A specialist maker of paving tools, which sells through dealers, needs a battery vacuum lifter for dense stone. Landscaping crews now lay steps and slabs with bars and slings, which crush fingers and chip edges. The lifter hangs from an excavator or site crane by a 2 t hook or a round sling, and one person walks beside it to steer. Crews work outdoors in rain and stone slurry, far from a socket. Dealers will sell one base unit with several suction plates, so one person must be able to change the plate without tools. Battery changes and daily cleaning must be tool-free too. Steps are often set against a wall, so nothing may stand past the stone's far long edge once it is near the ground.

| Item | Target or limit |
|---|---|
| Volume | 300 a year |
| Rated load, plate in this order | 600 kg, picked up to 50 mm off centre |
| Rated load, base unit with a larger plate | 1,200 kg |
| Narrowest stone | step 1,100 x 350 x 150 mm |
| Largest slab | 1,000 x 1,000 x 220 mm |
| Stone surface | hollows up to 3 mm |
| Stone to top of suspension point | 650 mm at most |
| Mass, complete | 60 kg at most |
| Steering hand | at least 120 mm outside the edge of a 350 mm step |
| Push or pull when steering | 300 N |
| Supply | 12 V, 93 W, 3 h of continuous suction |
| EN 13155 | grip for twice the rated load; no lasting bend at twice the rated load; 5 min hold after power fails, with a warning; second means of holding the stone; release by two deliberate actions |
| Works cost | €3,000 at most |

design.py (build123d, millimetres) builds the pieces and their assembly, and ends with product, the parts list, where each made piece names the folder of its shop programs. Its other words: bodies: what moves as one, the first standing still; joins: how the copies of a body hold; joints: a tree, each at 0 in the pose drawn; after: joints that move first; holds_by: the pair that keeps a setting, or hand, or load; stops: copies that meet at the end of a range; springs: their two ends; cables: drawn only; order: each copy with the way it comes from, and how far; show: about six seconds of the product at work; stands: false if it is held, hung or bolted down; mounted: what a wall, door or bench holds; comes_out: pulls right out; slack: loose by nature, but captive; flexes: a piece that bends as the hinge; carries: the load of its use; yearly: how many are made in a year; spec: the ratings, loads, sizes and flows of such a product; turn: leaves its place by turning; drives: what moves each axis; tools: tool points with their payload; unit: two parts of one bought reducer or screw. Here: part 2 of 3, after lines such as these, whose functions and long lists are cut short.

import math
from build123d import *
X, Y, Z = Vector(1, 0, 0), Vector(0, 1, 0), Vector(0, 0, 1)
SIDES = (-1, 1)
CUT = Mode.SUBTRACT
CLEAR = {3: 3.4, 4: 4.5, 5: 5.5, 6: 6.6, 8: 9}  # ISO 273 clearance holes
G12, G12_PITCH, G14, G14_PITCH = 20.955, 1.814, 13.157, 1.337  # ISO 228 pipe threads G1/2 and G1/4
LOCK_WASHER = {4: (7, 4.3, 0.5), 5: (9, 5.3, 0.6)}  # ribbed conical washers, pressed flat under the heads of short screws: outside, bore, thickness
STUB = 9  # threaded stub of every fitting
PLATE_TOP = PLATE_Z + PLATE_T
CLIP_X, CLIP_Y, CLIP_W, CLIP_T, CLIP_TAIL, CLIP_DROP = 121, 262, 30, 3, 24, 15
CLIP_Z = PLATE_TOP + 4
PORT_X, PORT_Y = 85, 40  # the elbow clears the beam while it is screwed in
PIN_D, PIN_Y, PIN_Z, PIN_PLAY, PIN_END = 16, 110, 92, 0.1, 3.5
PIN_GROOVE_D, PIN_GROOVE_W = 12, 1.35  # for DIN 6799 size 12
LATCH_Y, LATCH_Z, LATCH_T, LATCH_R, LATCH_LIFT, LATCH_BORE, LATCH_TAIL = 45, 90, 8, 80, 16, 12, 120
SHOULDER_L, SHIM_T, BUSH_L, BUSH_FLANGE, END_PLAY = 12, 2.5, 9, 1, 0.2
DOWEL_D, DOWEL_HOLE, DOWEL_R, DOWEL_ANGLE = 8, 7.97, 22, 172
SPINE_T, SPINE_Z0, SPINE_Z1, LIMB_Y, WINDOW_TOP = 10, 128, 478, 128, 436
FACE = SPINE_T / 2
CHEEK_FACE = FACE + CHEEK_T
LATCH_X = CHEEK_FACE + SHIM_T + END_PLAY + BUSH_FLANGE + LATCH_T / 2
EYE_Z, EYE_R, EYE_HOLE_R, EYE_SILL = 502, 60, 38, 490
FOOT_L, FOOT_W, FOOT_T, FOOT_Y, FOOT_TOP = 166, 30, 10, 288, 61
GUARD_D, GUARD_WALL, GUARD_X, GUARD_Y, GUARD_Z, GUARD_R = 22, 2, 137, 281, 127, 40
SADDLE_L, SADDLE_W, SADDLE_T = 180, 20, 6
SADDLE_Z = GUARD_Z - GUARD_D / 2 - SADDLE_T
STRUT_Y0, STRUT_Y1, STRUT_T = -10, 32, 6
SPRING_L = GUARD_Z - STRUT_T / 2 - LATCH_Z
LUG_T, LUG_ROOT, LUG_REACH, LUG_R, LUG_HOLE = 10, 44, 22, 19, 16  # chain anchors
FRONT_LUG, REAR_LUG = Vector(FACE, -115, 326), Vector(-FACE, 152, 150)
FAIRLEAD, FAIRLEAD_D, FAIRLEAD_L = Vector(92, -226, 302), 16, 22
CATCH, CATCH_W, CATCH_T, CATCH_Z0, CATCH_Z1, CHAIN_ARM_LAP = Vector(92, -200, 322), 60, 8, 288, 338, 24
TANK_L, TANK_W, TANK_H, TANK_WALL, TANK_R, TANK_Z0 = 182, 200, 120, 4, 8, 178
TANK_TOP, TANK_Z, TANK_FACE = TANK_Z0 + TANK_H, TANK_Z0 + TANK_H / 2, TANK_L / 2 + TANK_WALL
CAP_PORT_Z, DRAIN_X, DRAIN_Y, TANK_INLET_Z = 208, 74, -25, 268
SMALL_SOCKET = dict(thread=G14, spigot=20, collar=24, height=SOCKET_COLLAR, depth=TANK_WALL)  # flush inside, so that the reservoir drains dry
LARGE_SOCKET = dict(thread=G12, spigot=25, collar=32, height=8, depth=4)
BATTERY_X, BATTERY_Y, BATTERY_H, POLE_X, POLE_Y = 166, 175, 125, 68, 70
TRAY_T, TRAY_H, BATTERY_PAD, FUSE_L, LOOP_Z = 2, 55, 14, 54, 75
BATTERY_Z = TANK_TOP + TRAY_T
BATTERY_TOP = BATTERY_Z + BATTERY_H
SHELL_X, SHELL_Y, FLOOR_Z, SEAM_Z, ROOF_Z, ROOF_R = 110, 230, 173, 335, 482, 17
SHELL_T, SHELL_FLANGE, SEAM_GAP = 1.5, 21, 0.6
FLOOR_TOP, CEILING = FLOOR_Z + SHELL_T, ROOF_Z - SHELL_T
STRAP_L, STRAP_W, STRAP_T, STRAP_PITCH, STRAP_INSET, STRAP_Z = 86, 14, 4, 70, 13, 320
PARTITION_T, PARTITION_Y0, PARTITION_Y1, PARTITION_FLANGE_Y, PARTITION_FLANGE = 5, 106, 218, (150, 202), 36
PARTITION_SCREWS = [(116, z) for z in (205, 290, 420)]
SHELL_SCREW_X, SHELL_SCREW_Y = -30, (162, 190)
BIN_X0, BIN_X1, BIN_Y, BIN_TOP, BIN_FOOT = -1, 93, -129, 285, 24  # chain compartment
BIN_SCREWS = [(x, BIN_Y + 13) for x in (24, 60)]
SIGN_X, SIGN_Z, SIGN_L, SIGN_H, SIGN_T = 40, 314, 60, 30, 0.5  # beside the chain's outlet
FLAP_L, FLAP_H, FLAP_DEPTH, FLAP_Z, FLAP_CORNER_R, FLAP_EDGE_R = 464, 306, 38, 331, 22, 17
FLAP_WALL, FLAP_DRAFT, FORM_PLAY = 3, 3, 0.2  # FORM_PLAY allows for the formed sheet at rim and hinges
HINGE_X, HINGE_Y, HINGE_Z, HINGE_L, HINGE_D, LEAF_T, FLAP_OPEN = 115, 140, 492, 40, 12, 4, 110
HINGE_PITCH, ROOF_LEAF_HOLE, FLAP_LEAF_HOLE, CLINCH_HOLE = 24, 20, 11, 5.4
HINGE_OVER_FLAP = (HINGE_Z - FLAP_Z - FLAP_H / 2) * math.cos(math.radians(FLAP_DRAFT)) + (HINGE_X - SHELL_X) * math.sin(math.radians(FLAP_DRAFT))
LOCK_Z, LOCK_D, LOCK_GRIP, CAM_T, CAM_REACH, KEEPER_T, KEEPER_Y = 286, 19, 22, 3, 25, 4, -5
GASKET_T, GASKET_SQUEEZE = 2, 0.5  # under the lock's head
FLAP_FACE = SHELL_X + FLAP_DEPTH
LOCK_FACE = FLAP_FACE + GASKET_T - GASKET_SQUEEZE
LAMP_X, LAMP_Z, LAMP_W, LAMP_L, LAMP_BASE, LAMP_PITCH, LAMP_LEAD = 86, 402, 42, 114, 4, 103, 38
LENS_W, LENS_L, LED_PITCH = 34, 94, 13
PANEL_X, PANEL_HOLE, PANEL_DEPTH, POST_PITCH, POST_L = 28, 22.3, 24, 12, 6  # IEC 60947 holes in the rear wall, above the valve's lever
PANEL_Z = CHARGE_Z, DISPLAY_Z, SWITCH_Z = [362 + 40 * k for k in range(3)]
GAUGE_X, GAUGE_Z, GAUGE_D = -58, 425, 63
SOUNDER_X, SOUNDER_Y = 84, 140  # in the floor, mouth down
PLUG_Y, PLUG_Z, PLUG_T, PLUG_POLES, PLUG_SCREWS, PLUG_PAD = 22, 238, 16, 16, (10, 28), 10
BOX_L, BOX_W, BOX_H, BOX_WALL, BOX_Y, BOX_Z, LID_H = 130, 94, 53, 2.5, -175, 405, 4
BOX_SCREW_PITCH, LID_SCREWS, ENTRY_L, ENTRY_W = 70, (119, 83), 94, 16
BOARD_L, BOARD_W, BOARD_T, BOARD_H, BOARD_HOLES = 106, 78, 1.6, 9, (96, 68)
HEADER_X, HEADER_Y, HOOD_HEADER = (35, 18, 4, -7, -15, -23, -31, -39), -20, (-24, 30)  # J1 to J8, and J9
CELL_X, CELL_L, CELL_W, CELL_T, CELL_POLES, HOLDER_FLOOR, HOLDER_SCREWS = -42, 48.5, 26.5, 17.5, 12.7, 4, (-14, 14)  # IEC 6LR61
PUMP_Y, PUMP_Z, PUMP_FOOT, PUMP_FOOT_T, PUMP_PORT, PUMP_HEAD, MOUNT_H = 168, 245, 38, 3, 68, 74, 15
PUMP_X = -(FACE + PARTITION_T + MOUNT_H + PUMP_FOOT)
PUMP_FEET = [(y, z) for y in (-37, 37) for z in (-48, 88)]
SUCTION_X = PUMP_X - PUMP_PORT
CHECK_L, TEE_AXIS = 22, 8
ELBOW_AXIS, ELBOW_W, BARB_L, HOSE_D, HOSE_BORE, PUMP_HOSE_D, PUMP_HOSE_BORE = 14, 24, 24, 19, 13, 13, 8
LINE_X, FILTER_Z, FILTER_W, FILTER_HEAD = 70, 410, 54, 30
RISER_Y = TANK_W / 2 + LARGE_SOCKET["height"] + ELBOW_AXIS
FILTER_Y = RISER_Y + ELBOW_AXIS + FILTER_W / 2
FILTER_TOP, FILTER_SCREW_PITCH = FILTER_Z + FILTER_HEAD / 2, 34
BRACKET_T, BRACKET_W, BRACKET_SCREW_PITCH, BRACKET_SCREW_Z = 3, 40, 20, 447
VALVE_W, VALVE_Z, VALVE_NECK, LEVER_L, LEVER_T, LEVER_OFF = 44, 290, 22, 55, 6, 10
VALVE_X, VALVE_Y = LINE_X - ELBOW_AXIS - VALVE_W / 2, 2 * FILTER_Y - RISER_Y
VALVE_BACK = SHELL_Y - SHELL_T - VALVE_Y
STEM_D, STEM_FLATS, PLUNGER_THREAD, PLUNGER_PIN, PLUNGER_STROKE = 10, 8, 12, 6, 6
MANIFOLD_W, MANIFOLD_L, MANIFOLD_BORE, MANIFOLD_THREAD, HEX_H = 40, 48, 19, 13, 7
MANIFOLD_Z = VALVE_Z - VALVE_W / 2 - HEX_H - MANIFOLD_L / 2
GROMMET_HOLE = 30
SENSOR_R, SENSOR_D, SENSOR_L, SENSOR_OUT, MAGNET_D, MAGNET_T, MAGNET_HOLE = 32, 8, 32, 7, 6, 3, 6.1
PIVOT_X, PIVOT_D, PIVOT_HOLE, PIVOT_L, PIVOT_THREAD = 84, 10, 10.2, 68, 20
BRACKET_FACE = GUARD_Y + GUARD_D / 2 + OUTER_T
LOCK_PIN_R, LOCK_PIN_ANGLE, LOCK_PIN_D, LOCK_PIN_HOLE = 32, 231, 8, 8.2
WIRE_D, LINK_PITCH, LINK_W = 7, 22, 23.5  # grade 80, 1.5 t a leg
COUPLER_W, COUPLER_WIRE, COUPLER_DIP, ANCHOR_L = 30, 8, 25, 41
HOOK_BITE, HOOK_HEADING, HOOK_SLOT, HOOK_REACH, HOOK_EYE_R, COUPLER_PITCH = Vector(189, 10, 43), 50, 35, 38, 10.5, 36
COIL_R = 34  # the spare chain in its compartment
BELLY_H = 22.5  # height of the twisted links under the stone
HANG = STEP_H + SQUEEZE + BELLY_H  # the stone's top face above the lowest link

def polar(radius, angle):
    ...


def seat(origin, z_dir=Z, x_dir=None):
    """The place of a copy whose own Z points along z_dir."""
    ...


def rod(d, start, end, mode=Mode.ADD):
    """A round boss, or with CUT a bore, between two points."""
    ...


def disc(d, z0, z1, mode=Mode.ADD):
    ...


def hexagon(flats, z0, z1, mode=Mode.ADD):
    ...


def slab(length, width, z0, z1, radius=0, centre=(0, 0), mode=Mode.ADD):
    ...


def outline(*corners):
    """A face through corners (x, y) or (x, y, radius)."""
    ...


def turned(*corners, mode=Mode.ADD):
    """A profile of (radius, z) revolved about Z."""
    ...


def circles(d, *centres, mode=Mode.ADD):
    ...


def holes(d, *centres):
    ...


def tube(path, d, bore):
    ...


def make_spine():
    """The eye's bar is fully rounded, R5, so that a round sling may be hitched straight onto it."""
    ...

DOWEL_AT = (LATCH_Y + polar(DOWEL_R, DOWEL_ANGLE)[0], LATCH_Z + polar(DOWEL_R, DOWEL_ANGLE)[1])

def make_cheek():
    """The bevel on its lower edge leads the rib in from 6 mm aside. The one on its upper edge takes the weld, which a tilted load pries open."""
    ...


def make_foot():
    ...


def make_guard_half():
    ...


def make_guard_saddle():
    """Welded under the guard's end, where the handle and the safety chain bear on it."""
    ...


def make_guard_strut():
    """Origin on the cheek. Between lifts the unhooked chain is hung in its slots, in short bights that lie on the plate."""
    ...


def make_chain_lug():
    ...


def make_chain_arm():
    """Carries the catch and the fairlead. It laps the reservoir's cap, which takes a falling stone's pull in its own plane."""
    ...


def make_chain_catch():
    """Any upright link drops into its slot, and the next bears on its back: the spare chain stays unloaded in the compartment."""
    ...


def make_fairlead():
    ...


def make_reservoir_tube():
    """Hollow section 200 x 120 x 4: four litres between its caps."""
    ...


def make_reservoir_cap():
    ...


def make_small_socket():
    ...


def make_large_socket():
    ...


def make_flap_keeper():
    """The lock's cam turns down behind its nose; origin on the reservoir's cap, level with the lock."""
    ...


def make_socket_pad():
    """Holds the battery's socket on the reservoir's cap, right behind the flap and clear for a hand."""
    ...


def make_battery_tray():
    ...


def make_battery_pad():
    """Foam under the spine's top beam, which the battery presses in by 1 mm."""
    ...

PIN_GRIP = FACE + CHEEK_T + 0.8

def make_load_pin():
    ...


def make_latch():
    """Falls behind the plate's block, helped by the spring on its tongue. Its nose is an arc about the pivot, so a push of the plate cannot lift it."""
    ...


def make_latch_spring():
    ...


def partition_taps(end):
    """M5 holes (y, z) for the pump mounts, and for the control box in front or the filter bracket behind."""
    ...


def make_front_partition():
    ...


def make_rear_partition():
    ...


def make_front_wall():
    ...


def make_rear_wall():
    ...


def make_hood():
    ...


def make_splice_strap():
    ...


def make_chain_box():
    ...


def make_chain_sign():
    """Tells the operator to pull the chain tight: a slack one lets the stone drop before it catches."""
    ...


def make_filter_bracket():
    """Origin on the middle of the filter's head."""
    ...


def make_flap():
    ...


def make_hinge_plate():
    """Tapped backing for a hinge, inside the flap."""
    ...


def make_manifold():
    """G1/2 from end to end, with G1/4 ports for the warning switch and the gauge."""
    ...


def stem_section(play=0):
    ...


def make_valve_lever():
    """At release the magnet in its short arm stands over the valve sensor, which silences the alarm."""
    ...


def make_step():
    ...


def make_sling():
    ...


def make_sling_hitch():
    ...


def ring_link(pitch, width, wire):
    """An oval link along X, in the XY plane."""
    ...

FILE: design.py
def link_places(corners, first_normal, last_normal):
    """Links from end to end of a path, each crossed with the last, and twisted evenly to suit both end fittings."""
    points = [Vector(c) for c in corners]
    for _ in range(3):  # a chain rounds its corners
        cuts = [(b - a) * min(0.25, 10 / (b - a).length) for a, b in zip(points, points[1:])]
        points = [points[0], *[p for a, b, c in zip(points, points[1:], cuts) for p in (a + c, b - c)], points[-1]]
    path = Wire.make_polygon(points, close=False)
    count = math.ceil(path.length / LINK_PITCH)
    joints = [path @ (k / count) for k in range(count + 1)]
    planes, normal = [], first_normal
    for a, b in zip(joints, joints[1:]):
        way = (b - a).normalized()
        normal = (normal - way * normal.dot(way)).normalized()
        planes.append(Plane((a + b) / 2, way, normal))
    wanted = math.degrees(math.atan2(-last_normal.dot(planes[-1].y_dir), last_normal.dot(planes[-1].z_dir)))
    twist = (wanted - 90 * (count - 1) + 90) % 180 - 90
    return [plane.location * Rot(k * (90 + twist / (count - 1)), 0, 0) for k, plane in enumerate(planes)]


HOOK_WAY = X.rotate(Axis.Z, HOOK_HEADING)
HOOK_EYE = HOOK_BITE - HOOK_WAY * HOOK_REACH
COUPLER_WAY = X.rotate(Axis.Y, COUPLER_DIP).rotate(Axis.Z, HOOK_HEADING)
COUPLER_AT = HOOK_EYE - HOOK_WAY * HOOK_EYE_R - COUPLER_WAY * (COUPLER_PITCH / 2 - 5)


def chain(lug, away, places):
    """Links behind a coupling link that hangs in the lug's hole."""
    link, anchor = ring_link(LINK_PITCH, LINK_W, WIRE_D).solid(), ring_link(COUPLER_PITCH, COUPLER_W, COUPLER_WIRE).solid()
    return Part([anchor.moved(seat(lug + away * (ANCHOR_L - COUPLER_PITCH / 2 + 0.5), away.cross(Y), away)), *[link.moved(place) for place in places]])


def make_hook_chain():
    """From its anchor down into the compartment, where the spare length lies in four turns, then through the catch, over the fairlead and down to the hook."""
    hole, end = FRONT_LUG + X * LUG_REACH, COUPLER_AT - COUPLER_WAY * (COUPLER_PITCH / 2 - 1)
    floor, first = Vector((BIN_X0 + BIN_X1) / 2, (BIN_Y - SHELL_Y) / 2, FLOOR_TOP + 13), hole + X * ANCHOR_L
    turns = [floor + Vector(*polar(min(COIL_R, 8 * k), 90 - 30 * k), 2 * abs(k - 3)) for k in range(48)]
    spare = link_places([first, first + Vector(9, -16, 2), (44, -150, 326), floor + Z * 120, *turns, (58, -144, 294), (88, -146, 318), CATCH + Y * 1.5 * LINK_PITCH], X, X)
    caught = [seat(CATCH + Y * k * LINK_PITCH, Z if k else X, Y) for k in (1, 0, -1)]
    fall = link_places([CATCH - Y * 1.5 * LINK_PITCH, (92, -249, 314), (105, -282, 205), (115, -308, 122), (112, -294, 90),
                        (98, -250, 64), (99, -165, 41), (120, -125, 41), end - HOOK_WAY * 32 + Z * 4, end], X, Z)
    return chain(hole, X, [*spare, *caught, *fall])


def make_belly_chain():
    """From its anchor behind the coupling, down the far side of the stone, under it and up into the hook, which takes any link."""
    anchor, away = REAR_LUG - X * LUG_REACH, (-X).rotate(Axis.Y, -55)
    x, y, z = HOOK_BITE.X, HOOK_BITE.Y, BELLY_H / 2 - HANG
    places = link_places([anchor + away * ANCHOR_L, anchor + away * 70, (-112, 104, 50), (-140, 40, 43), (-158, y + 4, 43), (-x, y, 43), (-x - 5, y, z),
                          (x + 8, y, z), (x, y, -20), HOOK_BITE + Z * LINK_PITCH / 2], Y, HOOK_WAY.rotate(Axis.Z, HOOK_SLOT + 90))
    tail = places[-1] * Pos((LINK_PITCH - WIRE_D) / 2, 0, 0) * Rot(0, 0, 40) * Pos((LINK_PITCH + WIRE_D) / 2, 0, 0) * Rot(90, 0, 0)
    return chain(anchor, away, [*places, tail])


def make_coupling_link():
    with BuildPart() as part:
        add(ring_link(COUPLER_PITCH, COUPLER_W, COUPLER_WIRE))
        rod(9, (0, -16, 0), (0, 16, 0))
    return part.part


def make_grab_hook():
    """Origin in its eye; the slot takes one link, and the next link rests in the cradle."""
    with BuildPart() as part:
        with BuildSketch():
            add(outline((15, -4, 7), (32, -20, 14), (61, -15, 18), (61, 24, 18), (30, 24, 18), (15, 10, 7)))
        extrude(amount=11, both=True)
        fillet([e for f in part.faces().filter_by(Axis.Z) for e in f.edges()], 6)
        Torus(HOOK_EYE_R, 4.5)
        rod(8, (11, 2, 0), (22, 6, 0))
        with BuildSketch(Plane((HOOK_REACH, 0, 0))):
            SlotCenterPoint(polar(-12, HOOK_SLOT), polar(8.5, HOOK_SLOT), WIRE_D + 1.5)
        extrude(amount=12, both=True, mode=CUT)
        for s in SIDES:
            rod(LINK_W + 1, (HOOK_REACH, 0, s * (LINK_PITCH / 2 - WIRE_D - 0.5)), (HOOK_REACH, 0, s * 12), CUT)
    return part.part


# ---------------------------------------------------------------- bought: air circuit

def make_pump():
    """Origin at the crank, motor along Z, head toward X."""
    with BuildPart() as part:
        slab(70, 70, -25, 25, 14)
        turned((0, 25), (31.5, 25), (31.5, 135, 5), (12, 135), (12, 141, 2), (0, 141))
        rod(48, (30, 0, 0), (50, 0, 0))
        rod(70, (48, 0, 0), (PUMP_PORT - 11, 0, 0))
        with BuildSketch(Plane.YZ.offset(PUMP_PORT - 11)):
            RectangleRounded(PUMP_HEAD, PUMP_HEAD, 10)
        extrude(amount=21)
        with BuildSketch(Plane.YZ.offset(-PUMP_FOOT)):
            with Locations((0, 20)):
                RectangleRounded(90, 150, 7)
            holes(CLEAR[5], *PUMP_FEET)
        extrude(amount=PUMP_FOOT_T)
        disc(50, -25, 15, CUT)
        disc(8.1, 15, 60, CUT)
        rod(7, (PUMP_PORT, -PUMP_HEAD, 0), (PUMP_PORT, PUMP_HEAD, 0), CUT)
        for s in SIDES:
            rod(G14, (PUMP_PORT, s * PUMP_HEAD / 2, 0), (PUMP_PORT, s * (PUMP_HEAD / 2 - STUB - 3), 0), CUT)
    return part.part


def make_pump_crank():
    """Motor shaft, eccentric and counterweight."""
    with BuildPart() as part:
        disc(8, -23, 59.9)
        rod(26, (3, 0, -6), (3, 0, 6))
        with BuildSketch(Plane.XY.offset(-20)):
            Circle(22)
            with Locations((7, 0)):
                Rectangle(30, 50, align=(Align.MIN, Align.CENTER), mode=CUT)
        extrude(amount=8)
    return part.part


def make_rubber_mount():
    with BuildPart() as part:
        disc(16, 0, MOUNT_H)
        disc(5, -6, 0)
        disc(5, MOUNT_H - 6, MOUNT_H, CUT)
    return part.part


def fitting(thread, flats, height, bore=0, barb=0, socket=0):
    """A hexagon on a threaded stub, with a hose barb or a threaded socket on top."""
    with BuildPart() as part:
        disc(thread, -STUB, 0)
        hexagon(flats, 0, height)
        if barb:
            turned((0, height), (barb / 2, height), (barb / 2, height + BARB_L - 3), (barb / 2 - 0.5, height + BARB_L), (0, height + BARB_L))
        if socket:
            disc(socket, height - STUB - 3, height, CUT)
        if bore:
            disc(bore, -STUB, height + BARB_L, CUT)
    return part.part


DRAIN_L = 21


def make_drain_knob():
    with BuildPart() as part:
        turned((0, 0), (13, 0, 4), (13, 28, 3), (0, 28))
        with BuildSketch(), PolarLocations(15, 8):
            Circle(3)
        extrude(amount=28, mode=CUT)
        disc(8, -DRAIN_L, 0)
    return part.part


def make_nipple():
    with BuildPart() as part:
        disc(G12, -STUB, HEX_H + STUB)
        hexagon(24, 0, HEX_H)
        disc(HOSE_BORE, -STUB, HEX_H + STUB, CUT)
    return part.part


def make_elbow():
    with BuildPart() as part:
        disc(G12, -STUB, 0)
        slab(ELBOW_W, ELBOW_W, 0, ELBOW_AXIS + 10, 4)
        rod(HOSE_BORE, (0, 0, ELBOW_AXIS), (ELBOW_W / 2 + BARB_L, 0, ELBOW_AXIS))
        disc(HOSE_BORE, -STUB, ELBOW_AXIS + 6, CUT)
        rod(10.5, (0, 0, ELBOW_AXIS), (ELBOW_W / 2 + BARB_L, 0, ELBOW_AXIS), CUT)
    return part.part


COUPLER_L = 44


def ferrule(z):
    """The sleeve that is crimped over the suction hose, drawn in one with its fitting."""
    r = HOSE_D / 2 + 0.1
    turned((r, z), (r + 0.9, z), (r + 0.9, z + 18), (r, z + 18))


def make_hose_barb():
    with BuildPart() as part:
        add(fitting(G12, 24, HEX_H, 10.5, HOSE_BORE))
        ferrule(HEX_H)
    return part.part


def make_quick_coupler():
    with BuildPart() as part:
        turned((HOSE_BORE / 2, 0), (13.5, 0, 1), (13.5, 22, 1), (11, 22), (11, COUPLER_L), (HOSE_BORE / 2, COUPLER_L), (HOSE_BORE / 2, COUPLER_L + BARB_L),
               (5.25, COUPLER_L + BARB_L), (5.25, BARB_L), (HOSE_BORE / 2, BARB_L))
        ferrule(COUPLER_L)
    return part.part


def make_tee():
    with BuildPart() as part:
        disc(G14, -STUB, 0)
        slab(16, 16, 0, 2 * TEE_AXIS, 2)
        rod(PUMP_HOSE_BORE, (-8 - BARB_L, 0, TEE_AXIS), (8 + BARB_L, 0, TEE_AXIS))
        disc(7, -STUB, TEE_AXIS + 4, CUT)
        rod(6, (-8 - BARB_L, 0, TEE_AXIS), (8 + BARB_L, 0, TEE_AXIS), CUT)
    return part.part


PUMP_BARB_Y = PUMP_Y - PUMP_HEAD / 2 - 5


def make_pump_hose():
    """An S from the tee, at the origin, up to the pump's inlet."""
    rise, x0, x1 = PUMP_Z - CAP_PORT_Z, 8 + BARB_L, PUMP_BARB_Y - BARB_L
    with BuildPart() as part:
        with BuildLine() as path:
            Line((9, 0), (x0, 0))
            first = TangentArc((x0, 0), ((x0 + x1) / 2, rise / 2), tangent=(1, 0))
            TangentArc(first @ 1, (x1, rise), tangent=first % 1)
            Line((x1, rise), (PUMP_BARB_Y - 1, rise))
        tube(path.wire(), PUMP_HOSE_D, PUMP_HOSE_BORE)
    return part.part


def sleeve(d, bore, length):
    """A straight hose, an ear clamp, a washer or a pin."""
    with BuildPart() as part:
        disc(d, 0, length)
        if bore:
            disc(bore, 0, length, CUT)
    return part.part


BOWL_THREAD, BOWL_NECK = 44, 8
ELEMENT_X, ELEMENT_L, ELEMENT_THREAD, ELEMENT_STUB = -3, 50, 14, 8  # the element screws into the head, M14 x 1, up to its shoulder
FILTER_EXIT = [110, 26, 0]  # between the battery's leads and the rear wall's flange


def make_filter_head():
    """Ports along X: the inlet at +X opens into the bowl, the outlet draws through the element."""
    low = -FILTER_HEAD / 2
    with BuildPart() as part:
        slab(FILTER_W, FILTER_W, low - BOWL_NECK, -low, 12)
        disc(BOWL_THREAD, low - BOWL_NECK, low, CUT)
        for s in SIDES:
            rod(G12, (s * FILTER_W / 2, 0, 0), (s * (FILTER_W / 2 - STUB - 3), 0, 0), CUT)
            rod(5, (0, s * FILTER_SCREW_PITCH / 2, -low), (0, s * FILTER_SCREW_PITCH / 2, -low - 9), CUT)
        rod(11, (-FILTER_W / 2, 0, 0), (ELEMENT_X, 0, 0), CUT)
        rod(12, (ELEMENT_X, 0, low), (ELEMENT_X, 0, 7), CUT)
        rod(ELEMENT_THREAD, (ELEMENT_X, 0, low), (ELEMENT_X, 0, low + ELEMENT_STUB + 1), CUT)
        slab(8, 16, low, 6, 3, (13, 0), CUT)
    return part.part


def make_filter_bowl():
    with BuildPart() as part:
        turned((0, -70), (24, -70, 12), (24, -BOWL_NECK), (BOWL_THREAD / 2, -BOWL_NECK), (BOWL_THREAD / 2, 0), (19.5, 0), (19.5, -66.5, 9), (0, -66.5))
    return part.part


def make_filter_element():
    with BuildPart() as part:
        disc(20, -ELEMENT_L, 0)
        disc(ELEMENT_THREAD, 0, ELEMENT_STUB)
        disc(16, 2 - ELEMENT_L, -2, CUT)
        disc(10, -2, ELEMENT_STUB, CUT)
        for z in range(-42, -6, 8):  # the mesh is drawn as windows
            slab(9, 24, z, z + 5, mode=CUT)
    return part.part


def make_valve_body():
    """Stem along Z; the plate's port lies along +Y, the filter's along +X and the vent along -X."""
    with BuildPart() as part:
        slab(VALVE_W, VALVE_W, -18, VALVE_BACK, 4)
        disc(VALVE_NECK, VALVE_BACK, VALVE_BACK + SHELL_T + LEVER_OFF - 1)
        disc(20.1, -11.1, 11.1, CUT)
        disc(12.1, 0, 60, CUT)
        for way in (X, Y, -X):
            rod(G12, way * VALVE_W / 2, way * (VALVE_W / 2 - STUB - 1), CUT)
            rod(10, way * 6, way * VALVE_W / 2, CUT)
    return part.part


STEM_SHOULDER = VALVE_BACK + SHELL_T + LEVER_OFF


def make_valve_plug():
    with BuildPart() as part:
        disc(20, -11, 11)
        disc(12, 11, STEM_SHOULDER)
        extrude(Pos(0, 0, STEM_SHOULDER) * Rot(0, 0, 90) * stem_section(), LEVER_T - 0.5)
        disc(5, STEM_SHOULDER - 6, STEM_SHOULDER + LEVER_T, CUT)
        Sphere(5.5, mode=CUT)
        for way in (X, Y):
            rod(10, way * 2, way * 12, CUT)
    return part.part


def make_plunger_body():
    """Origin on the lever's outer face."""
    with BuildPart() as part:
        disc(PLUNGER_THREAD, 1.5 - LEVER_T - LEVER_OFF, 0)
        hexagon(14, 0, 5)
        disc(PLUNGER_PIN + 0.1, -20, 5, CUT)
        disc(8.2, -10, PLUNGER_STROKE - 8, CUT)
    return part.part


def make_plunger_knob():
    with BuildPart() as part:
        disc(PLUNGER_PIN, -LEVER_T - LEVER_OFF - 4.5, 5)
        disc(8, -10, -8)
        turned((0, 5), (7, 5), (7, 13, 2), (12.5, 16, 1), (12.5, 23, 4), (0, 23))
    return part.part


SWITCH_L = 38


def make_vacuum_switch():
    with BuildPart() as part:
        add(fitting(G14, 22, 10))
        disc(24, 10, SWITCH_L)
        rod(8, (0, 0, SWITCH_L - 7), (16, 0, SWITCH_L - 7))
        disc(4, -STUB, 4, CUT)
    return part.part


GAUGE_DROP = 42


def make_gauge():
    with BuildPart() as part:
        turned((0, -GAUGE_DROP), (9, -GAUGE_DROP), (9, -26), (GAUGE_D / 2, -26, 2), (GAUGE_D / 2, 0), (35, 0), (35, 5, 2),
               (28, 5), (28, 4), (29, 4), (29, 2), (28, 2), (28, -1), (29, -1), (29, -2), (0, -2))
        disc(G14, -GAUGE_DROP, STUB + 3 - GAUGE_DROP, CUT)
    return part.part


def make_gauge_dial():
    with BuildPart() as part:
        disc(58, -2, -1)
        with BuildSketch(Plane.XY.offset(-1)), PolarLocations(24, 11, -45, 297):
            Rectangle(6, 1)
        extrude(amount=-0.4, mode=CUT)
        disc(6, -1, 1)
        extrude(Rot(0, 0, 140) * outline((-7, -1.5), (22, -0.4), (22, 0.4), (-7, 1.5)), 0.6)
    return part.part


def make_grommet():
    with BuildPart() as part:
        r = GROMMET_HOLE / 2
        turned((11, -2.5, 1), (r + 3, -2.5, 1), (r + 3, 0), (r, 0), (r, SHELL_T), (r + 3, SHELL_T), (r + 3, SHELL_T + 2.5, 1), (11, SHELL_T + 2.5, 1))
    return part.part


# ---------------------------------------------------------------- bought: electrics

def make_battery():
    with BuildPart() as part:
        slab(BATTERY_X, BATTERY_Y, 0, BATTERY_H - 2, 5)
        for s in SIDES:
            rod(14, (POLE_X, s * POLE_Y, BATTERY_H - 2), (POLE_X, s * POLE_Y, BATTERY_H))
            rod(5, (POLE_X, s * POLE_Y, BATTERY_H - 10), (POLE_X, s * POLE_Y, BATTERY_H), CUT)
    return part.part


def make_battery_strap():
    length, width = BATTERY_X + 2 * TRAY_T, BATTERY_Y + 4 * TRAY_T
    with BuildPart() as part:
        slab(length + 3, width + 3, 0, 25, 2, (-TRAY_T, 0))
        slab(length, width, 0, 25, 0.5, (-TRAY_T, 0), CUT)
        slab(9, 46, -3, 28, 3, (BATTERY_X / 2 + 5, 0))
    return part.part


def make_battery_loop():
    """A band that stays on the battery, with a loop for the hand that draws it out."""
    with BuildPart() as part:
        with BuildSketch():
            with Locations((BATTERY_X / 2, 0)):
                RectangleRounded(68, 104, 14)
                RectangleRounded(65, 101, 12.5, mode=CUT)
            RectangleRounded(BATTERY_X + 3, BATTERY_Y + 3, 6.5)
            RectangleRounded(BATTERY_X, BATTERY_Y, 5, mode=CUT)
        extrude(amount=25)
    return part.part


def make_ring_terminal():
    with BuildPart() as part:
        slab(18, 10, 0, 1, 4, (4, 0))
        rod(6.5, (8, 0, 3.5), (18, 0, 3.5))
        disc(5.3, 0, 1, CUT)
    return part.part


PLUG_L, PLUG_W, MATED_L = 48, 36, 81


def make_battery_socket():
    """Wire entry at the origin, mouth toward X."""
    with BuildPart() as part:
        slab(PLUG_L, PLUG_W, 0, PLUG_T, 2, (PLUG_L / 2, 0))
        slab(14, PLUG_W - 6, 3, PLUG_T - 3, centre=(PLUG_L - 7, 0), mode=CUT)
        for x in PLUG_SCREWS:
            rod(CLEAR[4], (x, 0, 0), (x, 0, PLUG_T), CUT)
    return part.part


def make_battery_plug():
    with BuildPart() as part:
        slab(MATED_L - PLUG_L, PLUG_W, 0.5, PLUG_T, 2, ((MATED_L + PLUG_L) / 2, 0))
        slab(14, PLUG_W - 6, 3, PLUG_T - 3, centre=(PLUG_L - 7, 0))
    return part.part


def panel_device():
    """Bezel, M22 barrel and two terminal posts."""
    with BuildPart() as part:
        turned((0, -PANEL_DEPTH), (11, -PANEL_DEPTH), (11, 0), (14.5, 0), (14.5, 3, 1.5), (0, 3))
        for s in SIDES:
            rod(4, (s * POST_PITCH / 2, 0, -PANEL_DEPTH), (s * POST_PITCH / 2, 0, -PANEL_DEPTH - POST_L))
    return part.part


def panel_button(d, height):
    with BuildPart() as part:
        add(panel_device())
        turned((0, 3), (d / 2, 3), (d / 2, height, 1), (0, height))
    return part.part


def make_charge_display():
    with BuildPart() as part:
        add(panel_device())
        with BuildSketch(Plane.XY.offset(3)), GridLocations(0, 4, 1, 5):
            Rectangle(9, 2.5)
        extrude(amount=0.8)
    return part.part


def make_sounder():
    with BuildPart() as part:
        turned((0, -PANEL_DEPTH), (11, -PANEL_DEPTH), (11, 0), (14.5, 0), (14.5, 4, 1.5), (4, 4), (4, -2), (0, -2))
    return part.part


def make_fuse_holder():
    """Origin in its lug, which is screwed onto the battery's plus pole."""
    with BuildPart() as part:
        slab(10, 20, 0, 1, 4, (0, 5))
        slab(22, FUSE_L - 10, -1.5, 10, 3, (0, FUSE_L / 2 + 5))
        disc(5.3, 0, 1, CUT)
    return part.part


SOCKET_DEPTH, HOOD_PLUG_AXIS, HOOD_PLUG_REACH = 12, 35, 24


def make_hood_socket():
    with BuildPart() as part:
        turned((0, -SOCKET_DEPTH), (11, -SOCKET_DEPTH), (11, 0), (14, 0), (14, 3), (10, 3), (10, 13), (9, 14), (0, 14))
    return part.part


def make_hood_plug():
    """Origin on the socket's seat; the leads leave toward X."""
    with BuildPart() as part:
        turned((10, 3), (14.5, 3), (14.5, 20, 1), (12, 20), (12, HOOD_PLUG_AXIS + 12, 4), (0, HOOD_PLUG_AXIS + 12), (0, 14), (10, 14))
        rod(18, (0, 0, HOOD_PLUG_AXIS), (HOOD_PLUG_REACH, 0, HOOD_PLUG_AXIS))
    return part.part


def make_cell_holder():
    """The cell lies along Y, between two springy side walls."""
    with BuildPart() as part:
        slab(CELL_W + 3, CELL_L + 6, 0, HOLDER_FLOOR + 12, 2)
        slab(CELL_W, CELL_L, HOLDER_FLOOR, HOLDER_FLOOR + CELL_T, mode=CUT)
        for y in HOLDER_SCREWS:
            rod(CLEAR[3], (0, y, 0), (0, y, HOLDER_FLOOR), CUT)
            rod(6.5, (0, y, HOLDER_FLOOR / 2), (0, y, HOLDER_FLOOR), CUT)
    return part.part


def make_backup_cell():
    with BuildPart() as part:
        slab(CELL_W, CELL_L, 0, CELL_T)
        fillet(part.edges().filter_by(Axis.Y), 2)
    return part.part


def make_lamp_bezel():
    """Long side along Y, the lead's boss toward -Y."""
    with BuildPart() as part:
        slab(LAMP_W, LAMP_L, 0, LAMP_BASE, 15)
        fillet(part.edges().group_by(Axis.Z)[-1], 1.5)
        with BuildSketch(Plane.XY.offset(1.5)):
            SlotOverall(LENS_L, LENS_W, rotation=90)
        extrude(amount=LAMP_BASE, mode=CUT)
        for s in SIDES:
            rod(CLEAR[3], (0, s * LAMP_PITCH / 2, 0), (0, s * LAMP_PITCH / 2, LAMP_BASE), CUT)
        rod(8.5, (0, -LAMP_LEAD, 0), (0, -LAMP_LEAD, -3))
    return part.part


def make_lamp_reflector():
    with BuildPart() as part:
        with BuildSketch(Plane.XY.offset(1.5)):
            SlotOverall(LENS_L - 3, LENS_W - 3, rotation=90)
        extrude(amount=5)
        with Locations((0, 0, 5)), GridLocations(LED_PITCH - 1, LED_PITCH, 2, 6):
            Cone(2.5, 5.3, 3, mode=CUT)
            Cylinder(1.8, 3)
    return part.part


def make_lamp_lens():
    with BuildPart() as part:
        with BuildSketch(Plane.XY.offset(1.5)):
            SlotOverall(LENS_L, LENS_W, rotation=90)
        extrude(amount=6.5)
        fillet(part.edges().group_by(Axis.Z)[-1], 2)
        with Locations((0, 0, 8)), GridLocations(LED_PITCH - 1, LED_PITCH, 2, 6):
            Cone(5, 2.5, 1.5, align=(Align.CENTER, Align.CENTER, Align.MIN))
        with BuildSketch(Plane.XY.offset(1.5)):
            SlotOverall(LENS_L - 3, LENS_W - 3, rotation=90)
        extrude(amount=5, mode=CUT)
    return part.part


def make_control_box():
    with BuildPart() as part:
        slab(BOX_L, BOX_W, 0, BOX_H, 5)
        slab(BOX_L - 2 * BOX_WALL, BOX_W - 2 * BOX_WALL, BOX_WALL, BOX_H, 2.5, mode=CUT)
        for pitches, d, top, depth in ((LID_SCREWS, 9, BOX_H, 11), (BOARD_HOLES, 7, BOARD_H, 7)):
            with BuildSketch(), GridLocations(*pitches, 2, 2):
                Circle(d / 2)
            extrude(amount=top)
            with BuildSketch(Plane.XY.offset(top)), GridLocations(*pitches, 2, 2):
                Circle(1.5)
            extrude(amount=-depth, mode=CUT)
        for s in SIDES:
            rod(CLEAR[5], (s * BOX_SCREW_PITCH / 2, 0, 0), (s * BOX_SCREW_PITCH / 2, 0, BOX_WALL), CUT)
        slab(ENTRY_L, 2 * BOX_WALL, BOX_H - ENTRY_W, BOX_H, centre=(0, -BOX_W / 2), mode=CUT)
    return part.part


def make_control_box_lid():
    with BuildPart() as part:
        with BuildSketch():
            RectangleRounded(BOX_L, BOX_W, 5)
            with GridLocations(*LID_SCREWS, 2, 2):
                Circle(CLEAR[3] / 2, mode=CUT)
            holes(PANEL_HOLE, (0, 0))
            holes(CLEAR[3], *[(CELL_X, y) for y in HOLDER_SCREWS])
        extrude(amount=LID_H)
    return part.part


POWER_D, PUMP_CABLE_D, SIGNAL_D, THIN_D, CELL_LEAD_D, LANE = 4.4, 6, 4.5, 2.4, 1.6, 3


def make_cable_entry():
    """A slit rubber strip: each lead is pressed in from above with its plug on, and the lid closes the slot."""
    pumps, supply, signals, cell = HEADER_X[:2], HEADER_X[2], HEADER_X[3:-1], HEADER_X[-1]
    with BuildPart() as part:
        slab(ENTRY_L, BOX_WALL, -ENTRY_W / 2, ENTRY_W / 2, centre=(0, BOX_WALL / 2))
        for y in (-1, BOX_WALL + 1):
            slab(ENTRY_L + 3, 2, -ENTRY_W / 2 - 1.5, ENTRY_W / 2, centre=(0, y))
        with BuildSketch(Plane.XZ):
            circles(PUMP_CABLE_D + 0.2, *[(x, 0) for x in pumps])
            circles(POWER_D + 0.2, (supply, -LANE), (supply, LANE))
            circles(SIGNAL_D + 0.2, *[(x, 0) for x in signals])
            circles(CELL_LEAD_D + 0.2, (cell, -LANE), (cell, LANE))
            with Locations(*[(x, 0) for x in HEADER_X]):
                Rectangle(0.2, ENTRY_W, align=(Align.CENTER, Align.MIN))
            with Locations((supply, 0), (cell, 0)):
                Rectangle(0.2, 2 * LANE)
        extrude(amount=6, both=True, mode=CUT)
    return part.part


def make_cable_clip():
    """The cables pass along X."""
    with BuildPart() as part:
        slab(19, 19, 0, 2, 2)
        slab(6, 19, 2, 11)
        slab(6, 16, 2, 9.5, mode=CUT)
    return part.part


# ---------------------------------------------------------------- bought: hinges, locks and fasteners

def hinge_leaf(drop, hole, knuckles):
    """Pin along Y at the origin; the leaf lies drop below it and reaches toward X."""
    with BuildPart() as part:
        slab(hole - 1, HINGE_L, -drop, LEAF_T - drop, 2, ((hole + 11) / 2, 0))
        for y0, y1 in knuckles:
            rod(HINGE_D, (0, y0, 0), (0, y1, 0))
            extrude(Plane.XZ.offset(-y1) * outline((0, 0), (0, -5), (6, -7), (6, -drop), (7, -drop), (7, LEAF_T - drop), (5, 0)), y1 - y0)
        for s in SIDES:
            rod(CLEAR[4], (hole, s * HINGE_PITCH / 2, -drop), (hole, s * HINGE_PITCH / 2, 0), CUT)
    return part.part


def make_roof_leaf():
    with BuildPart() as part:
        add(hinge_leaf(HINGE_Z - ROOF_Z, ROOF_LEAF_HOLE, [(-18, -8), (8, 18)]))
        rod(5, (0, -8, 0), (0, 8, 0))
    return part.part


def make_flap_leaf():
    with BuildPart() as part:
        add(hinge_leaf(HINGE_OVER_FLAP - FORM_PLAY, FLAP_LEAF_HOLE, [(-7.9, 7.9)]))
        rod(5.05, (0, -8, 0), (0, 8, 0), CUT)
    return part.part


def make_lock_body():
    with BuildPart() as part:
        turned((6.05, 0.2 - LOCK_GRIP), (LOCK_D / 2, 0.2 - LOCK_GRIP), (LOCK_D / 2, 0), (13, 0), (13, 2.5, 1.5), (6.05, 2.5))
    return part.part


def make_lock_wing():
    with BuildPart() as part:
        disc(12, -LOCK_GRIP, 2.6)
        disc(18, 2.6, 4.5)
        extrude(Plane.XZ * outline((-14, 4), (14, 4), (14, 13, 5), (-14, 13, 5)), 2.5, both=True)
        slab(7, 7, 0.3 - LOCK_GRIP - CAM_T, -LOCK_GRIP)
        disc(4, -LOCK_GRIP - CAM_T, 8 - LOCK_GRIP, CUT)
    return part.part


def make_lock_cam():
    with BuildPart() as part:
        slab(CAM_REACH + 9, 18, 0, CAM_T, 8, ((CAM_REACH - 9) / 2, 0))
        slab(7.1, 7.1, 0, CAM_T, mode=CUT)
    return part.part


LOCK_PIN_L = 58


def make_lock_pin():
    with BuildPart() as part:
        r = LOCK_PIN_D / 2
        turned((0, -LOCK_PIN_L), (r - 1, -LOCK_PIN_L), (r, 1 - LOCK_PIN_L), (r, 0), (10, 0), (10, 7, 2), (6, 7), (6, 5), (4, 5), (4, 8, 1), (0, 8))
    return part.part


def make_latch_bush():
    """Origin on the flange's outer face."""
    r = LATCH_BORE / 2 + 0.02
    with BuildPart() as part:
        turned((5.05, 0), (9, 0), (9, BUSH_FLANGE), (r, BUSH_FLANGE), (r, BUSH_L - 0.5), (r - 0.3, BUSH_L), (5.05, BUSH_L))
    return part.part


def make_shoulder_screw():
    """Origin at the shoulder's seat."""
    with BuildPart() as part:
        turned((0, -13), (4, -13), (4, 0), (4.98, 0), (4.98, SHOULDER_L), (8, SHOULDER_L), (8, SHOULDER_L + 7, 0.8), (0, SHOULDER_L + 7))
        hexagon(5, SHOULDER_L + 3, SHOULDER_L + 7, CUT)
    return part.part


def make_pin_clip():
    with BuildPart() as part:
        with BuildSketch():
            Circle(11.5)
            Circle(PIN_GROOVE_D / 2, mode=CUT)
            add(outline((0, -5), (12, -5.5), (12, 5.5), (0, 5)), mode=CUT)
        extrude(amount=1.3)
    return part.part


def make_clinch_nut():
    with BuildPart() as part:
        turned((2, -0.9), (CLINCH_HOLE / 2, -0.9), (CLINCH_HOLE / 2, 0), (3.95, 0), (3.95, 2), (2, 2))
    return part.part


def make_wing_nut():
    with BuildPart() as part:
        turned((0, 0), (8, 0), (6.4, 10.4), (0, 10.4))
        for s in SIDES:
            extrude(Plane.XZ * outline((s * 5, 3), (s * 14, 8), (s * 21, 18, 3), (s * 14, 21.5, 3), (s * 5, 10)), 1.6, both=True)
        disc(8, 0, 22, CUT)
    return part.part


def button_screw(d, length):
    """ISO 7380."""
    head, key = {3: (5.7, 2), 4: (7.6, 2.5), 5: (9.5, 3), 6: (10.5, 4), 8: (14, 5)}[d]
    high = 0.55 * d
    with BuildPart() as part:
        with BuildSketch(Plane.XZ):
            with BuildLine():
                rim = Polyline((0.65 * key, high), (0, high), (0, -length), (d / 2 - 0.5, -length), (d / 2, 0.5 - length), (d / 2, 0), (head / 2, 0), (head / 2, 0.15 * high))
                RadiusArc(rim @ 1, rim @ 0, -0.6 * head)
            make_face()
        revolve(axis=Axis.Z)
        hexagon(key, 0.4 * high, high, CUT)
    return part.part


def nut(d, flats, high, collar=0):
    with BuildPart() as part:
        hexagon(flats, 0, high)
        if collar:
            disc(0.9 * flats, high, high + collar)
        disc(d, 0, high + collar, CUT)
    return part.part


# ---------------------------------------------------------------- places

def lengthwise(x, y=0, z=0):
    """A plate drawn in (y, z), with its underside at x."""
    return seat((x, y, z), X, Y)


def crosswise(end, y, t):
    """A plate of the handle's bracket, drawn in (x, z) about the pivot, whose inner face lies y from the middle."""
    return seat((PIVOT_X, end * (y + t / 2) + t / 2, GUARD_Z), -Y, X)


def on_bracket(end, point, out=0):
    return seat((PIVOT_X + point[0], end * (BRACKET_FACE + out), GUARD_Z + point[1]), end * Y)


FLIP = Rot(180, 0, 0)
CORNERS = [(s, end) for s in SIDES for end in SIDES]
CAP_PORTS = [seat((s * TANK_FACE, 0, CAP_PORT_Z), s * X, -Y) for s in SIDES]
DRAIN_PORT = seat((DRAIN_X, DRAIN_Y, TANK_Z0), -Z)
TANK_INLET = seat((LINE_X, TANK_W / 2, TANK_INLET_Z), Y, Z)
LATCH_PIVOT = lengthwise(CHEEK_FACE, LATCH_Y, LATCH_Z)
PLATE_PORT = seat((PORT_X, PORT_Y, PLATE_TOP), Z, Y)
ON_SMALL, ON_LARGE = Pos(0, 0, SMALL_SOCKET["height"]), Pos(0, 0, LARGE_SOCKET["height"])
PORT_Z = PLATE_TOP + LARGE_SOCKET["height"] + ELBOW_AXIS
PUMPS = [seat((PUMP_X, end * PUMP_Y, PUMP_Z), Z, -X) for end in SIDES]
MOUNTS = [seat((-FACE - PARTITION_T, end * PUMP_Y + y, PUMP_Z + z), -X) for end in SIDES for y, z in PUMP_FEET]
FILTER = seat((LINE_X, FILTER_Y, FILTER_Z), Z, Y)
VALVE = seat((VALVE_X, VALVE_Y, VALVE_Z), Y, X)
LEVER = seat((VALVE_X, SHELL_Y + LEVER_OFF, VALVE_Z), Y, -Z)
HOSE_TOP = FILTER_Z - ELBOW_W / 2 - 1
HOSE_FEET = [(RISER_Y, TANK_INLET_Z + ELBOW_W / 2 + 1), (VALVE_Y, VALVE_Z + ELBOW_W / 2 + 1)]
GAUGE = seat((GAUGE_X, SHELL_Y, GAUGE_Z), Y, -X)
PANEL = [seat((PANEL_X, SHELL_Y, z), Y) for z in PANEL_Z]
SOUNDER = seat((SOUNDER_X, SOUNDER_Y, FLOOR_Z), -Z)

SENSOR = seat((VALVE_X, SHELL_Y, VALVE_Z + SENSOR_R), Y)
BEHIND_WALL = Pos(0, 0, -SHELL_T) * FLIP
BOX = seat((-FACE, BOX_Y, BOX_Z), X, Z)
LID = BOX * Pos(0, 0, BOX_H + LID_H)
PLUG = lengthwise(TANK_FACE + PLUG_PAD, PLUG_Y, PLUG_Z)
LAMPS = [seat((LAMP_X, end * SHELL_Y, LAMP_Z), end * Y, -end * X) for end in SIDES]
STRAP_X = SHELL_X - SHELL_T - STRAP_T
STRAPS = [seat((s * STRAP_X, end * (SHELL_Y - STRAP_INSET), STRAP_Z), s * X, Z) for s, end in CORNERS] + [seat((s * STRAP_X, 0, FLOOR_Z + STRAP_INSET), s * X, Y) for s in SIDES]
STRAP_SEATS = [place * Pos(s * STRAP_PITCH / 2, 0, STRAP_T + SHELL_T) for s in SIDES for place in STRAPS]
SHELL_SEATS = [seat((SHELL_SCREW_X, end * y, z), way) for z, way in ((FLOOR_Z, -Z), (ROOF_Z, Z)) for end in SIDES for y in SHELL_SCREW_Y]
BRACKET_SEATS = [seat((BRACKET_T - FACE, y, z), X) for y, z in partition_taps(1)[4:]]
ON_WASHER = {d: Pos(0, 0, t) for d, (_, _, t) in LOCK_WASHER.items()}
ROOF_LEAVES = [seat((s * HINGE_X, end * HINGE_Y, HINGE_Z), Z, -s * X) for s, end in CORNERS]
FLAP_LEAVES = [seat((s * HINGE_X, end * HINGE_Y, HINGE_Z), Z, s * X) * Rot(0, FLAP_DRAFT, 0) for s, end in CORNERS]
ROOF_LEAF_HOLES = [leaf * Pos(ROOF_LEAF_HOLE, s * HINGE_PITCH / 2, ROOF_Z - HINGE_Z) for leaf in ROOF_LEAVES for s in SIDES]
FLAP_LEAF_HOLES = [leaf * Pos(FLAP_LEAF_HOLE, s * HINGE_PITCH / 2, -HINGE_OVER_FLAP) for leaf in FLAP_LEAVES for s in SIDES]
LOCKS = [seat((s * LOCK_FACE, 0, LOCK_Z), s * X, -Z) for s in SIDES]
CLIPS = [seat((s * CLIP_X, end * CLIP_Y, CLIP_Z), Z, s * X) for s, end in CORNERS]
PUMP_RUN_Z, SIGNAL_RUN_Z, ROOF_RUN_X, CABLE_CLIP_Y = 467, 286, 96, 35
CABLE_CLIPS = [seat((x, s * y, z), way, Y) for x, y, z, way in ((-FACE, CABLE_CLIP_Y, PUMP_RUN_Z, -X), (TANK_FACE, CABLE_CLIP_Y, SIGNAL_RUN_Z, X), (ROOF_RUN_X, 90, CEILING, -Z))
               for s in SIDES]

if __name__ == "__main__":
    cheek, foot, guard_half, strut = make_cheek(), make_foot(), make_guard_half(), make_guard_strut()
    small_socket, large_socket, elbow = make_small_socket(), make_large_socket(), make_elbow()
    m5x8, panel_nut, push_in = button_screw(5, 8), nut(22, 26, 4), fitting(G14, 15, 12, 4)
    assembly = Compound(children=[
        Pos(0, 0, EYE_Z + EYE_HOLE_R) * make_sling(),  # Sling-1
        Pos(0, 0, EYE_Z + EYE_HOLE_R) * make_sling_hitch(),  # Sling hitch-1
        make_step(),  # Step-1

        lengthwise(-FACE) * make_spine(),  # Spine-1
        *[seat((s * CHEEK_FACE, 0, 0), -s * X, -s * Y) * cheek for s in SIDES],  # Cheek
        *[Pos(0, end * FOOT_Y, FOOT_TOP - FOOT_T / 2) * foot for end in SIDES],  # Foot
        *[seat((0, 0, GUARD_Z), end * Z) * guard_half for end in SIDES],  # Guard half
        *[Pos(0, end * GUARD_Y, SADDLE_Z + SADDLE_T / 2) * make_guard_saddle() for end in SIDES],  # Guard saddle
        *[seat((s * CHEEK_FACE, 0, GUARD_Z - s * STRUT_T / 2), s * Z, s * X) * strut for s in SIDES],  # Guard strut
        lengthwise(TANK_FACE) * make_chain_arm(),  # Chain arm-1
        seat((CATCH.X, CATCH.Y + CATCH_T / 2, 0), -Y) * make_chain_catch(),  # Chain catch-1
        seat(FAIRLEAD, X) * make_fairlead(),  # Fairlead-1
        *[seat(lug - Y * LUG_T / 2, Y, way) * make_chain_lug() for lug, way in ((REAR_LUG, -X), (FRONT_LUG, X))],  # Chain lug
        Pos(0, 0, TANK_Z) * make_reservoir_tube(),  # Reservoir tube-1
        *[seat((s * TANK_L / 2, 0, TANK_Z), s * X, s * Y) * make_reservoir_cap() for s in SIDES],  # Reservoir cap
        *[port * small_socket for port in (*CAP_PORTS, DRAIN_PORT)],  # Small socket
        *[port * large_socket for port in (TANK_INLET, PLATE_PORT)],  # Large socket
        *[seat((s * TANK_FACE, KEEPER_Y - s * KEEPER_T / 2, LOCK_Z), s * Y, s * X) * make_flap_keeper() for s in SIDES],  # Flap keeper
        PLUG * Pos(0, 0, -PLUG_PAD) * make_socket_pad(),  # Socket pad-1
        Pos(0, 0, TANK_TOP) * make_battery_tray(),  # Battery tray-1
        *[lengthwise(0, end * PIN_Y, PIN_Z) * make_load_pin() for end in SIDES],  # Load pin
        *[seat((s * PIN_GRIP, end * PIN_Y, PIN_Z), s * X, Z) * make_pin_clip() for s, end in CORNERS],  # Pin clip
        lengthwise(LATCH_X - LATCH_T / 2, LATCH_Y, LATCH_Z) * make_latch(),  # Latch-1
        LATCH_PIVOT * sleeve(20, 10.1, SHIM_T),  # Latch washer-1
        LATCH_PIVOT * Pos(0, 0, SHIM_T + END_PLAY) * make_latch_bush(),  # Latch bush-1
        LATCH_PIVOT * make_shoulder_screw(),  # Shoulder screw-1
        lengthwise(FACE, *DOWEL_AT) * sleeve(DOWEL_D, 0, 20),  # Latch dowel-1
        Pos(LATCH_X, 0, LATCH_Z) * make_latch_spring(),  # Latch spring-1
        seat((LATCH_X, 0, LATCH_Z + SPRING_L), -Z) * button_screw(6, 6),  # Spring seat screw-1

        make_front_partition(),  # Front partition-1
        make_rear_partition(),  # Rear partition-1
        *[seat((-FACE - PARTITION_T, end * y, z), -X) * button_screw(6, 12) for end in SIDES for y, z in PARTITION_SCREWS],  # Partition screw
        make_front_wall(),  # Front wall-1
        make_rear_wall(),  # Rear wall-1
        make_hood(),  # Hood-1
        *[place * sleeve(*LOCK_WASHER[5]) for place in (*SHELL_SEATS, *BRACKET_SEATS)],  # Large lock washer
        *[place * ON_WASHER[5] * m5x8 for place in SHELL_SEATS],  # Shell screw
        *[place * make_splice_strap() for place in STRAPS],  # Splice strap
        *[place * sleeve(*LOCK_WASHER[4]) for place in STRAP_SEATS],  # Small lock washer
        *[place * ON_WASHER[4] * button_screw(4, 6) for place in STRAP_SEATS],  # Strap screw
        make_chain_box(),  # Chain box-1
        seat((SIGN_X, -SHELL_Y, SIGN_Z), -Y) * make_chain_sign(),  # Chain sign-1
        *[seat((x, y, FLOOR_Z), -Z) * button_screw(5, 10) for x, y in BIN_SCREWS],  # Chain box screw
        *[Pos(x, y, FLOOR_TOP + SHELL_T) * nut(5, 8, 4.7, 1.5) for x, y in BIN_SCREWS],  # Chain box nut

        *[seat((s * SHELL_X, 0, FLAP_Z), s * X, s * Y) * make_flap() for s in SIDES],  # Flap
        *[place * make_roof_leaf() for place in ROOF_LEAVES],  # Roof leaf
        *[place * make_flap_leaf() for place in FLAP_LEAVES],  # Flap leaf
        *[hole * Pos(0, 0, LEAF_T) * button_screw(4, 8) for hole in ROOF_LEAF_HOLES],  # Roof leaf screw
        *[hole * Pos(0, 0, -SHELL_T) * FLIP * make_clinch_nut() for hole in ROOF_LEAF_HOLES],  # Clinch nut
        *[hole * Pos(0, 0, FORM_PLAY + LEAF_T) * button_screw(4, 12) for hole in FLAP_LEAF_HOLES],  # Flap leaf screw
        *[leaf * Pos(FLAP_LEAF_HOLE, 0, -HINGE_OVER_FLAP - FLAP_WALL - STRAP_T) * make_hinge_plate() for leaf in FLAP_LEAVES],  # Hinge plate
        *[place * make_lock_body() for place in LOCKS],  # Lock body
        *[place * make_lock_wing() for place in LOCKS],  # Lock wing
        *[place * FLIP * sleeve(26, LOCK_D, GASKET_T) for place in LOCKS],  # Lock gasket
        *[place * Pos(0, 0, FLAP_FACE - FLAP_WALL - LOCK_FACE) * FLIP * nut(LOCK_D, 24, 4) for place in LOCKS],  # Lock nut
        *[place * Pos(0, 0, -LOCK_GRIP - CAM_T) * make_lock_cam() for place in LOCKS],  # Lock cam
        *[place * Pos(0, 0, -LOCK_GRIP - CAM_T) * FLIP * sleeve(9, 4.3, 0.8) for place in LOCKS],  # Cam washer
        *[place * Pos(0, 0, -LOCK_GRIP - CAM_T - 0.8) * FLIP * button_screw(4, 10) for place in LOCKS],  # Cam screw

        *[place * make_pump() for place in PUMPS],  # Pump
        *[place * make_pump_crank() for place in PUMPS],  # Pump crank
        *[place * make_rubber_mount() for place in MOUNTS],  # Rubber mount
        *[place * Pos(0, 0, MOUNT_H + PUMP_FOOT_T) * m5x8 for place in MOUNTS],  # Pump screw
        *[seat((SUCTION_X, end * (PUMP_Y - PUMP_HEAD / 2), PUMP_Z), -end * Y, Z) * fitting(G14, 17, 5, 6, PUMP_HOSE_BORE) for end in SIDES],  # Pump barb
        *[seat((SUCTION_X, end * (PUMP_Y + PUMP_HEAD / 2), PUMP_Z), end * Y, Z) * fitting(G14, 16, 8, 6) for end in SIDES],  # Pump silencer
        CAP_PORTS[0] * ON_SMALL * fitting(G14, 19, CHECK_L, 7, socket=G14),  # Non-return valve-1
        CAP_PORTS[0] * ON_SMALL * Pos(0, 0, CHECK_L) * make_tee(),  # Tee-1
        *[seat((SUCTION_X, 0, CAP_PORT_Z), end * X, end * Y) * make_pump_hose() for end in SIDES],  # Pump hose
        *[seat((SUCTION_X, end * y, z), end * Y) * sleeve(PUMP_HOSE_D + 1.6, PUMP_HOSE_D, 7) for end in SIDES for y, z in ((14, CAP_PORT_Z), (PUMP_BARB_Y - 13, PUMP_Z))],  # Small hose clamp
        CAP_PORTS[1] * ON_SMALL * make_vacuum_switch(),  # Vacuum switch-1
        seat((VALVE_X + MANIFOLD_W / 2, VALVE_Y, MANIFOLD_Z), X, -Y) * make_vacuum_switch(),  # Vacuum switch-2
        DRAIN_PORT * ON_SMALL * fitting(G14, 17, DRAIN_L, 8),  # Drain cock-1
        DRAIN_PORT * ON_SMALL * Pos(0, 0, DRAIN_L) * make_drain_knob(),  # Drain knob-1
        TANK_INLET * ON_LARGE * elbow,  # Elbow-1
        *[seat((LINE_X, FILTER_Y + s * FILTER_W / 2, FILTER_Z), s * Y, -Z) * elbow for s in SIDES],  # Elbow
        seat((VALVE_X + VALVE_W / 2, VALVE_Y, VALVE_Z), X, Z) * elbow,  # Elbow-4
        Pos(LINE_X, *HOSE_FEET[0]) * sleeve(HOSE_D, HOSE_BORE, HOSE_TOP - HOSE_FEET[0][1]),  # Reservoir hose-1
        Pos(LINE_X, *HOSE_FEET[1]) * sleeve(HOSE_D, HOSE_BORE, HOSE_TOP - HOSE_FEET[1][1]),  # Valve hose-1
        *[Pos(LINE_X, y, z) * sleeve(HOSE_D + 1.6, HOSE_D, 7) for y, low in HOSE_FEET for z in (low + 8, HOSE_TOP - 19)],  # Large hose clamp
        Pos(LINE_X, FILTER_Y, FILTER_TOP) * make_filter_bracket(),  # Filter bracket-1
        *[place * ON_WASHER[5] * m5x8 for place in BRACKET_SEATS],  # Filter screw
        *[Pos(LINE_X + s * FILTER_SCREW_PITCH / 2, FILTER_Y, FILTER_TOP + BRACKET_T) * m5x8 for s in SIDES],  # Filter screw
        FILTER * make_filter_head(),  # Filter head-1
        FILTER * Pos(ELEMENT_X, 0, -FILTER_HEAD / 2) * make_filter_element(),  # Filter element-1
        FILTER * Pos(0, 0, -FILTER_HEAD / 2) * make_filter_bowl(),  # Filter bowl-1
        VALVE * make_valve_body(),  # Valve body-1
        VALVE * make_valve_plug(),  # Valve plug-1
        seat((VALVE_X, SHELL_Y, VALVE_Z), Y) * panel_nut,  # Panel nut-1
        seat((VALVE_X - VALVE_W / 2, VALVE_Y, VALVE_Z), -X) * fitting(G12, 24, 8, 10),  # Vent silencer-1
        LEVER * make_valve_lever(),  # Valve lever-1
        LEVER * Pos(0, 0, LEVER_T) * sleeve(15, 5.3, 1.2),  # Lever washer-1
        LEVER * Pos(0, 0, LEVER_T + 1.2) * button_screw(5, 10),  # Lever screw-1
        LEVER * Pos(LEVER_L, 0, LEVER_T) * make_plunger_body(),  # Plunger body-1
        LEVER * Pos(LEVER_L, 0, LEVER_T) * make_plunger_knob(),  # Plunger knob-1
        LEVER * Pos(LEVER_L, 0, 0) * FLIP * nut(PLUNGER_THREAD, 18, 6),  # Plunger nut-1
        LEVER * Pos(0, SENSOR_R, 0) * sleeve(MAGNET_D, 0, MAGNET_T),  # Lever magnet-1
        SENSOR * Pos(0, 0, SENSOR_OUT - SENSOR_L) * sleeve(SENSOR_D, 0, SENSOR_L),  # Valve sensor-1
        *[place * nut(SENSOR_D, 13, 4) for place in (SENSOR, SENSOR * BEHIND_WALL)],  # Sensor nut
        seat((VALVE_X, VALVE_Y, VALVE_Z - VALVE_W / 2), -Z) * make_nipple(),  # Nipple-1
        Pos(VALVE_X, VALVE_Y, MANIFOLD_Z) * make_manifold(),  # Manifold-1
        seat((VALVE_X, VALVE_Y, MANIFOLD_Z - MANIFOLD_L / 2), -Z) * make_hose_barb(),  # Hose barb-1
        seat((VALVE_X, VALVE_Y - MANIFOLD_W / 2, MANIFOLD_Z), -Y) * push_in,  # Push-in fitting-1
        GAUGE * Pos(0, 0, -GAUGE_DROP) * FLIP * push_in,  # Push-in fitting-2
        Pos(VALVE_X, VALVE_Y, FLOOR_Z) * make_grommet(),  # Grommet-1
        GAUGE * make_gauge(),  # Gauge-1
        GAUGE * make_gauge_dial(),  # Gauge dial-1
        GAUGE * Pos(0, 0, 2) * sleeve(58, 0, 2),  # Gauge window-1
        GAUGE * Pos(0, 0, -SHELL_T) * FLIP * sleeve(72, GAUGE_D, 8),  # Gauge ring-1

        Pos(0, 0, BATTERY_Z) * make_battery(),  # Battery-1
        lengthwise(-FACE, 0, WINDOW_TOP - BATTERY_PAD / 2) * make_battery_pad(),  # Battery pad-1
        Pos(0, 0, BATTERY_Z + 22) * make_battery_strap(),  # Battery strap-1
        Pos(0, 0, BATTERY_Z + LOOP_Z) * make_battery_loop(),  # Battery loop-1
        Pos(POLE_X, POLE_Y, BATTERY_TOP) * make_ring_terminal(),  # Ring terminal-1
        *[Pos(POLE_X, s * POLE_Y, BATTERY_TOP + 1) * m5x8 for s in SIDES],  # Terminal screw
        Pos(POLE_X, -POLE_Y, BATTERY_TOP) * make_fuse_holder(),  # Battery fuse-1
        PLUG * make_battery_socket(),  # Battery socket-1
        PLUG * make_battery_plug(),  # Battery plug-1
        *[PLUG * Pos(x, 0, PLUG_T) * button_screw(4, 25) for x in PLUG_SCREWS],  # Socket screw
        SOUNDER * make_sounder(),  # Sounder-1
        PANEL[0] * panel_button(25, 7),  # Charging socket-1
        PANEL[1] * make_charge_display(),  # Charge display-1
        PANEL[2] * panel_button(20, 4.5),  # Main switch-1
        *[place * BEHIND_WALL * panel_nut for place in (SOUNDER, *PANEL)],  # Panel nut
        *[place * make_lamp_bezel() for place in LAMPS],  # Lamp bezel
        *[place * make_lamp_reflector() for place in LAMPS],  # Lamp reflector
        *[place * make_lamp_lens() for place in LAMPS],  # Lamp lens
        *[place * Pos(0, s * LAMP_PITCH / 2, LAMP_BASE) * button_screw(3, 10) for place in LAMPS for s in SIDES],  # Lamp screw
        *[place * Pos(0, s * LAMP_PITCH / 2, -SHELL_T) * FLIP * nut(3, 5.5, 2.4, 1.6) for place in LAMPS for s in SIDES],  # Lamp nut
        BOX * make_control_box(),  # Control box-1
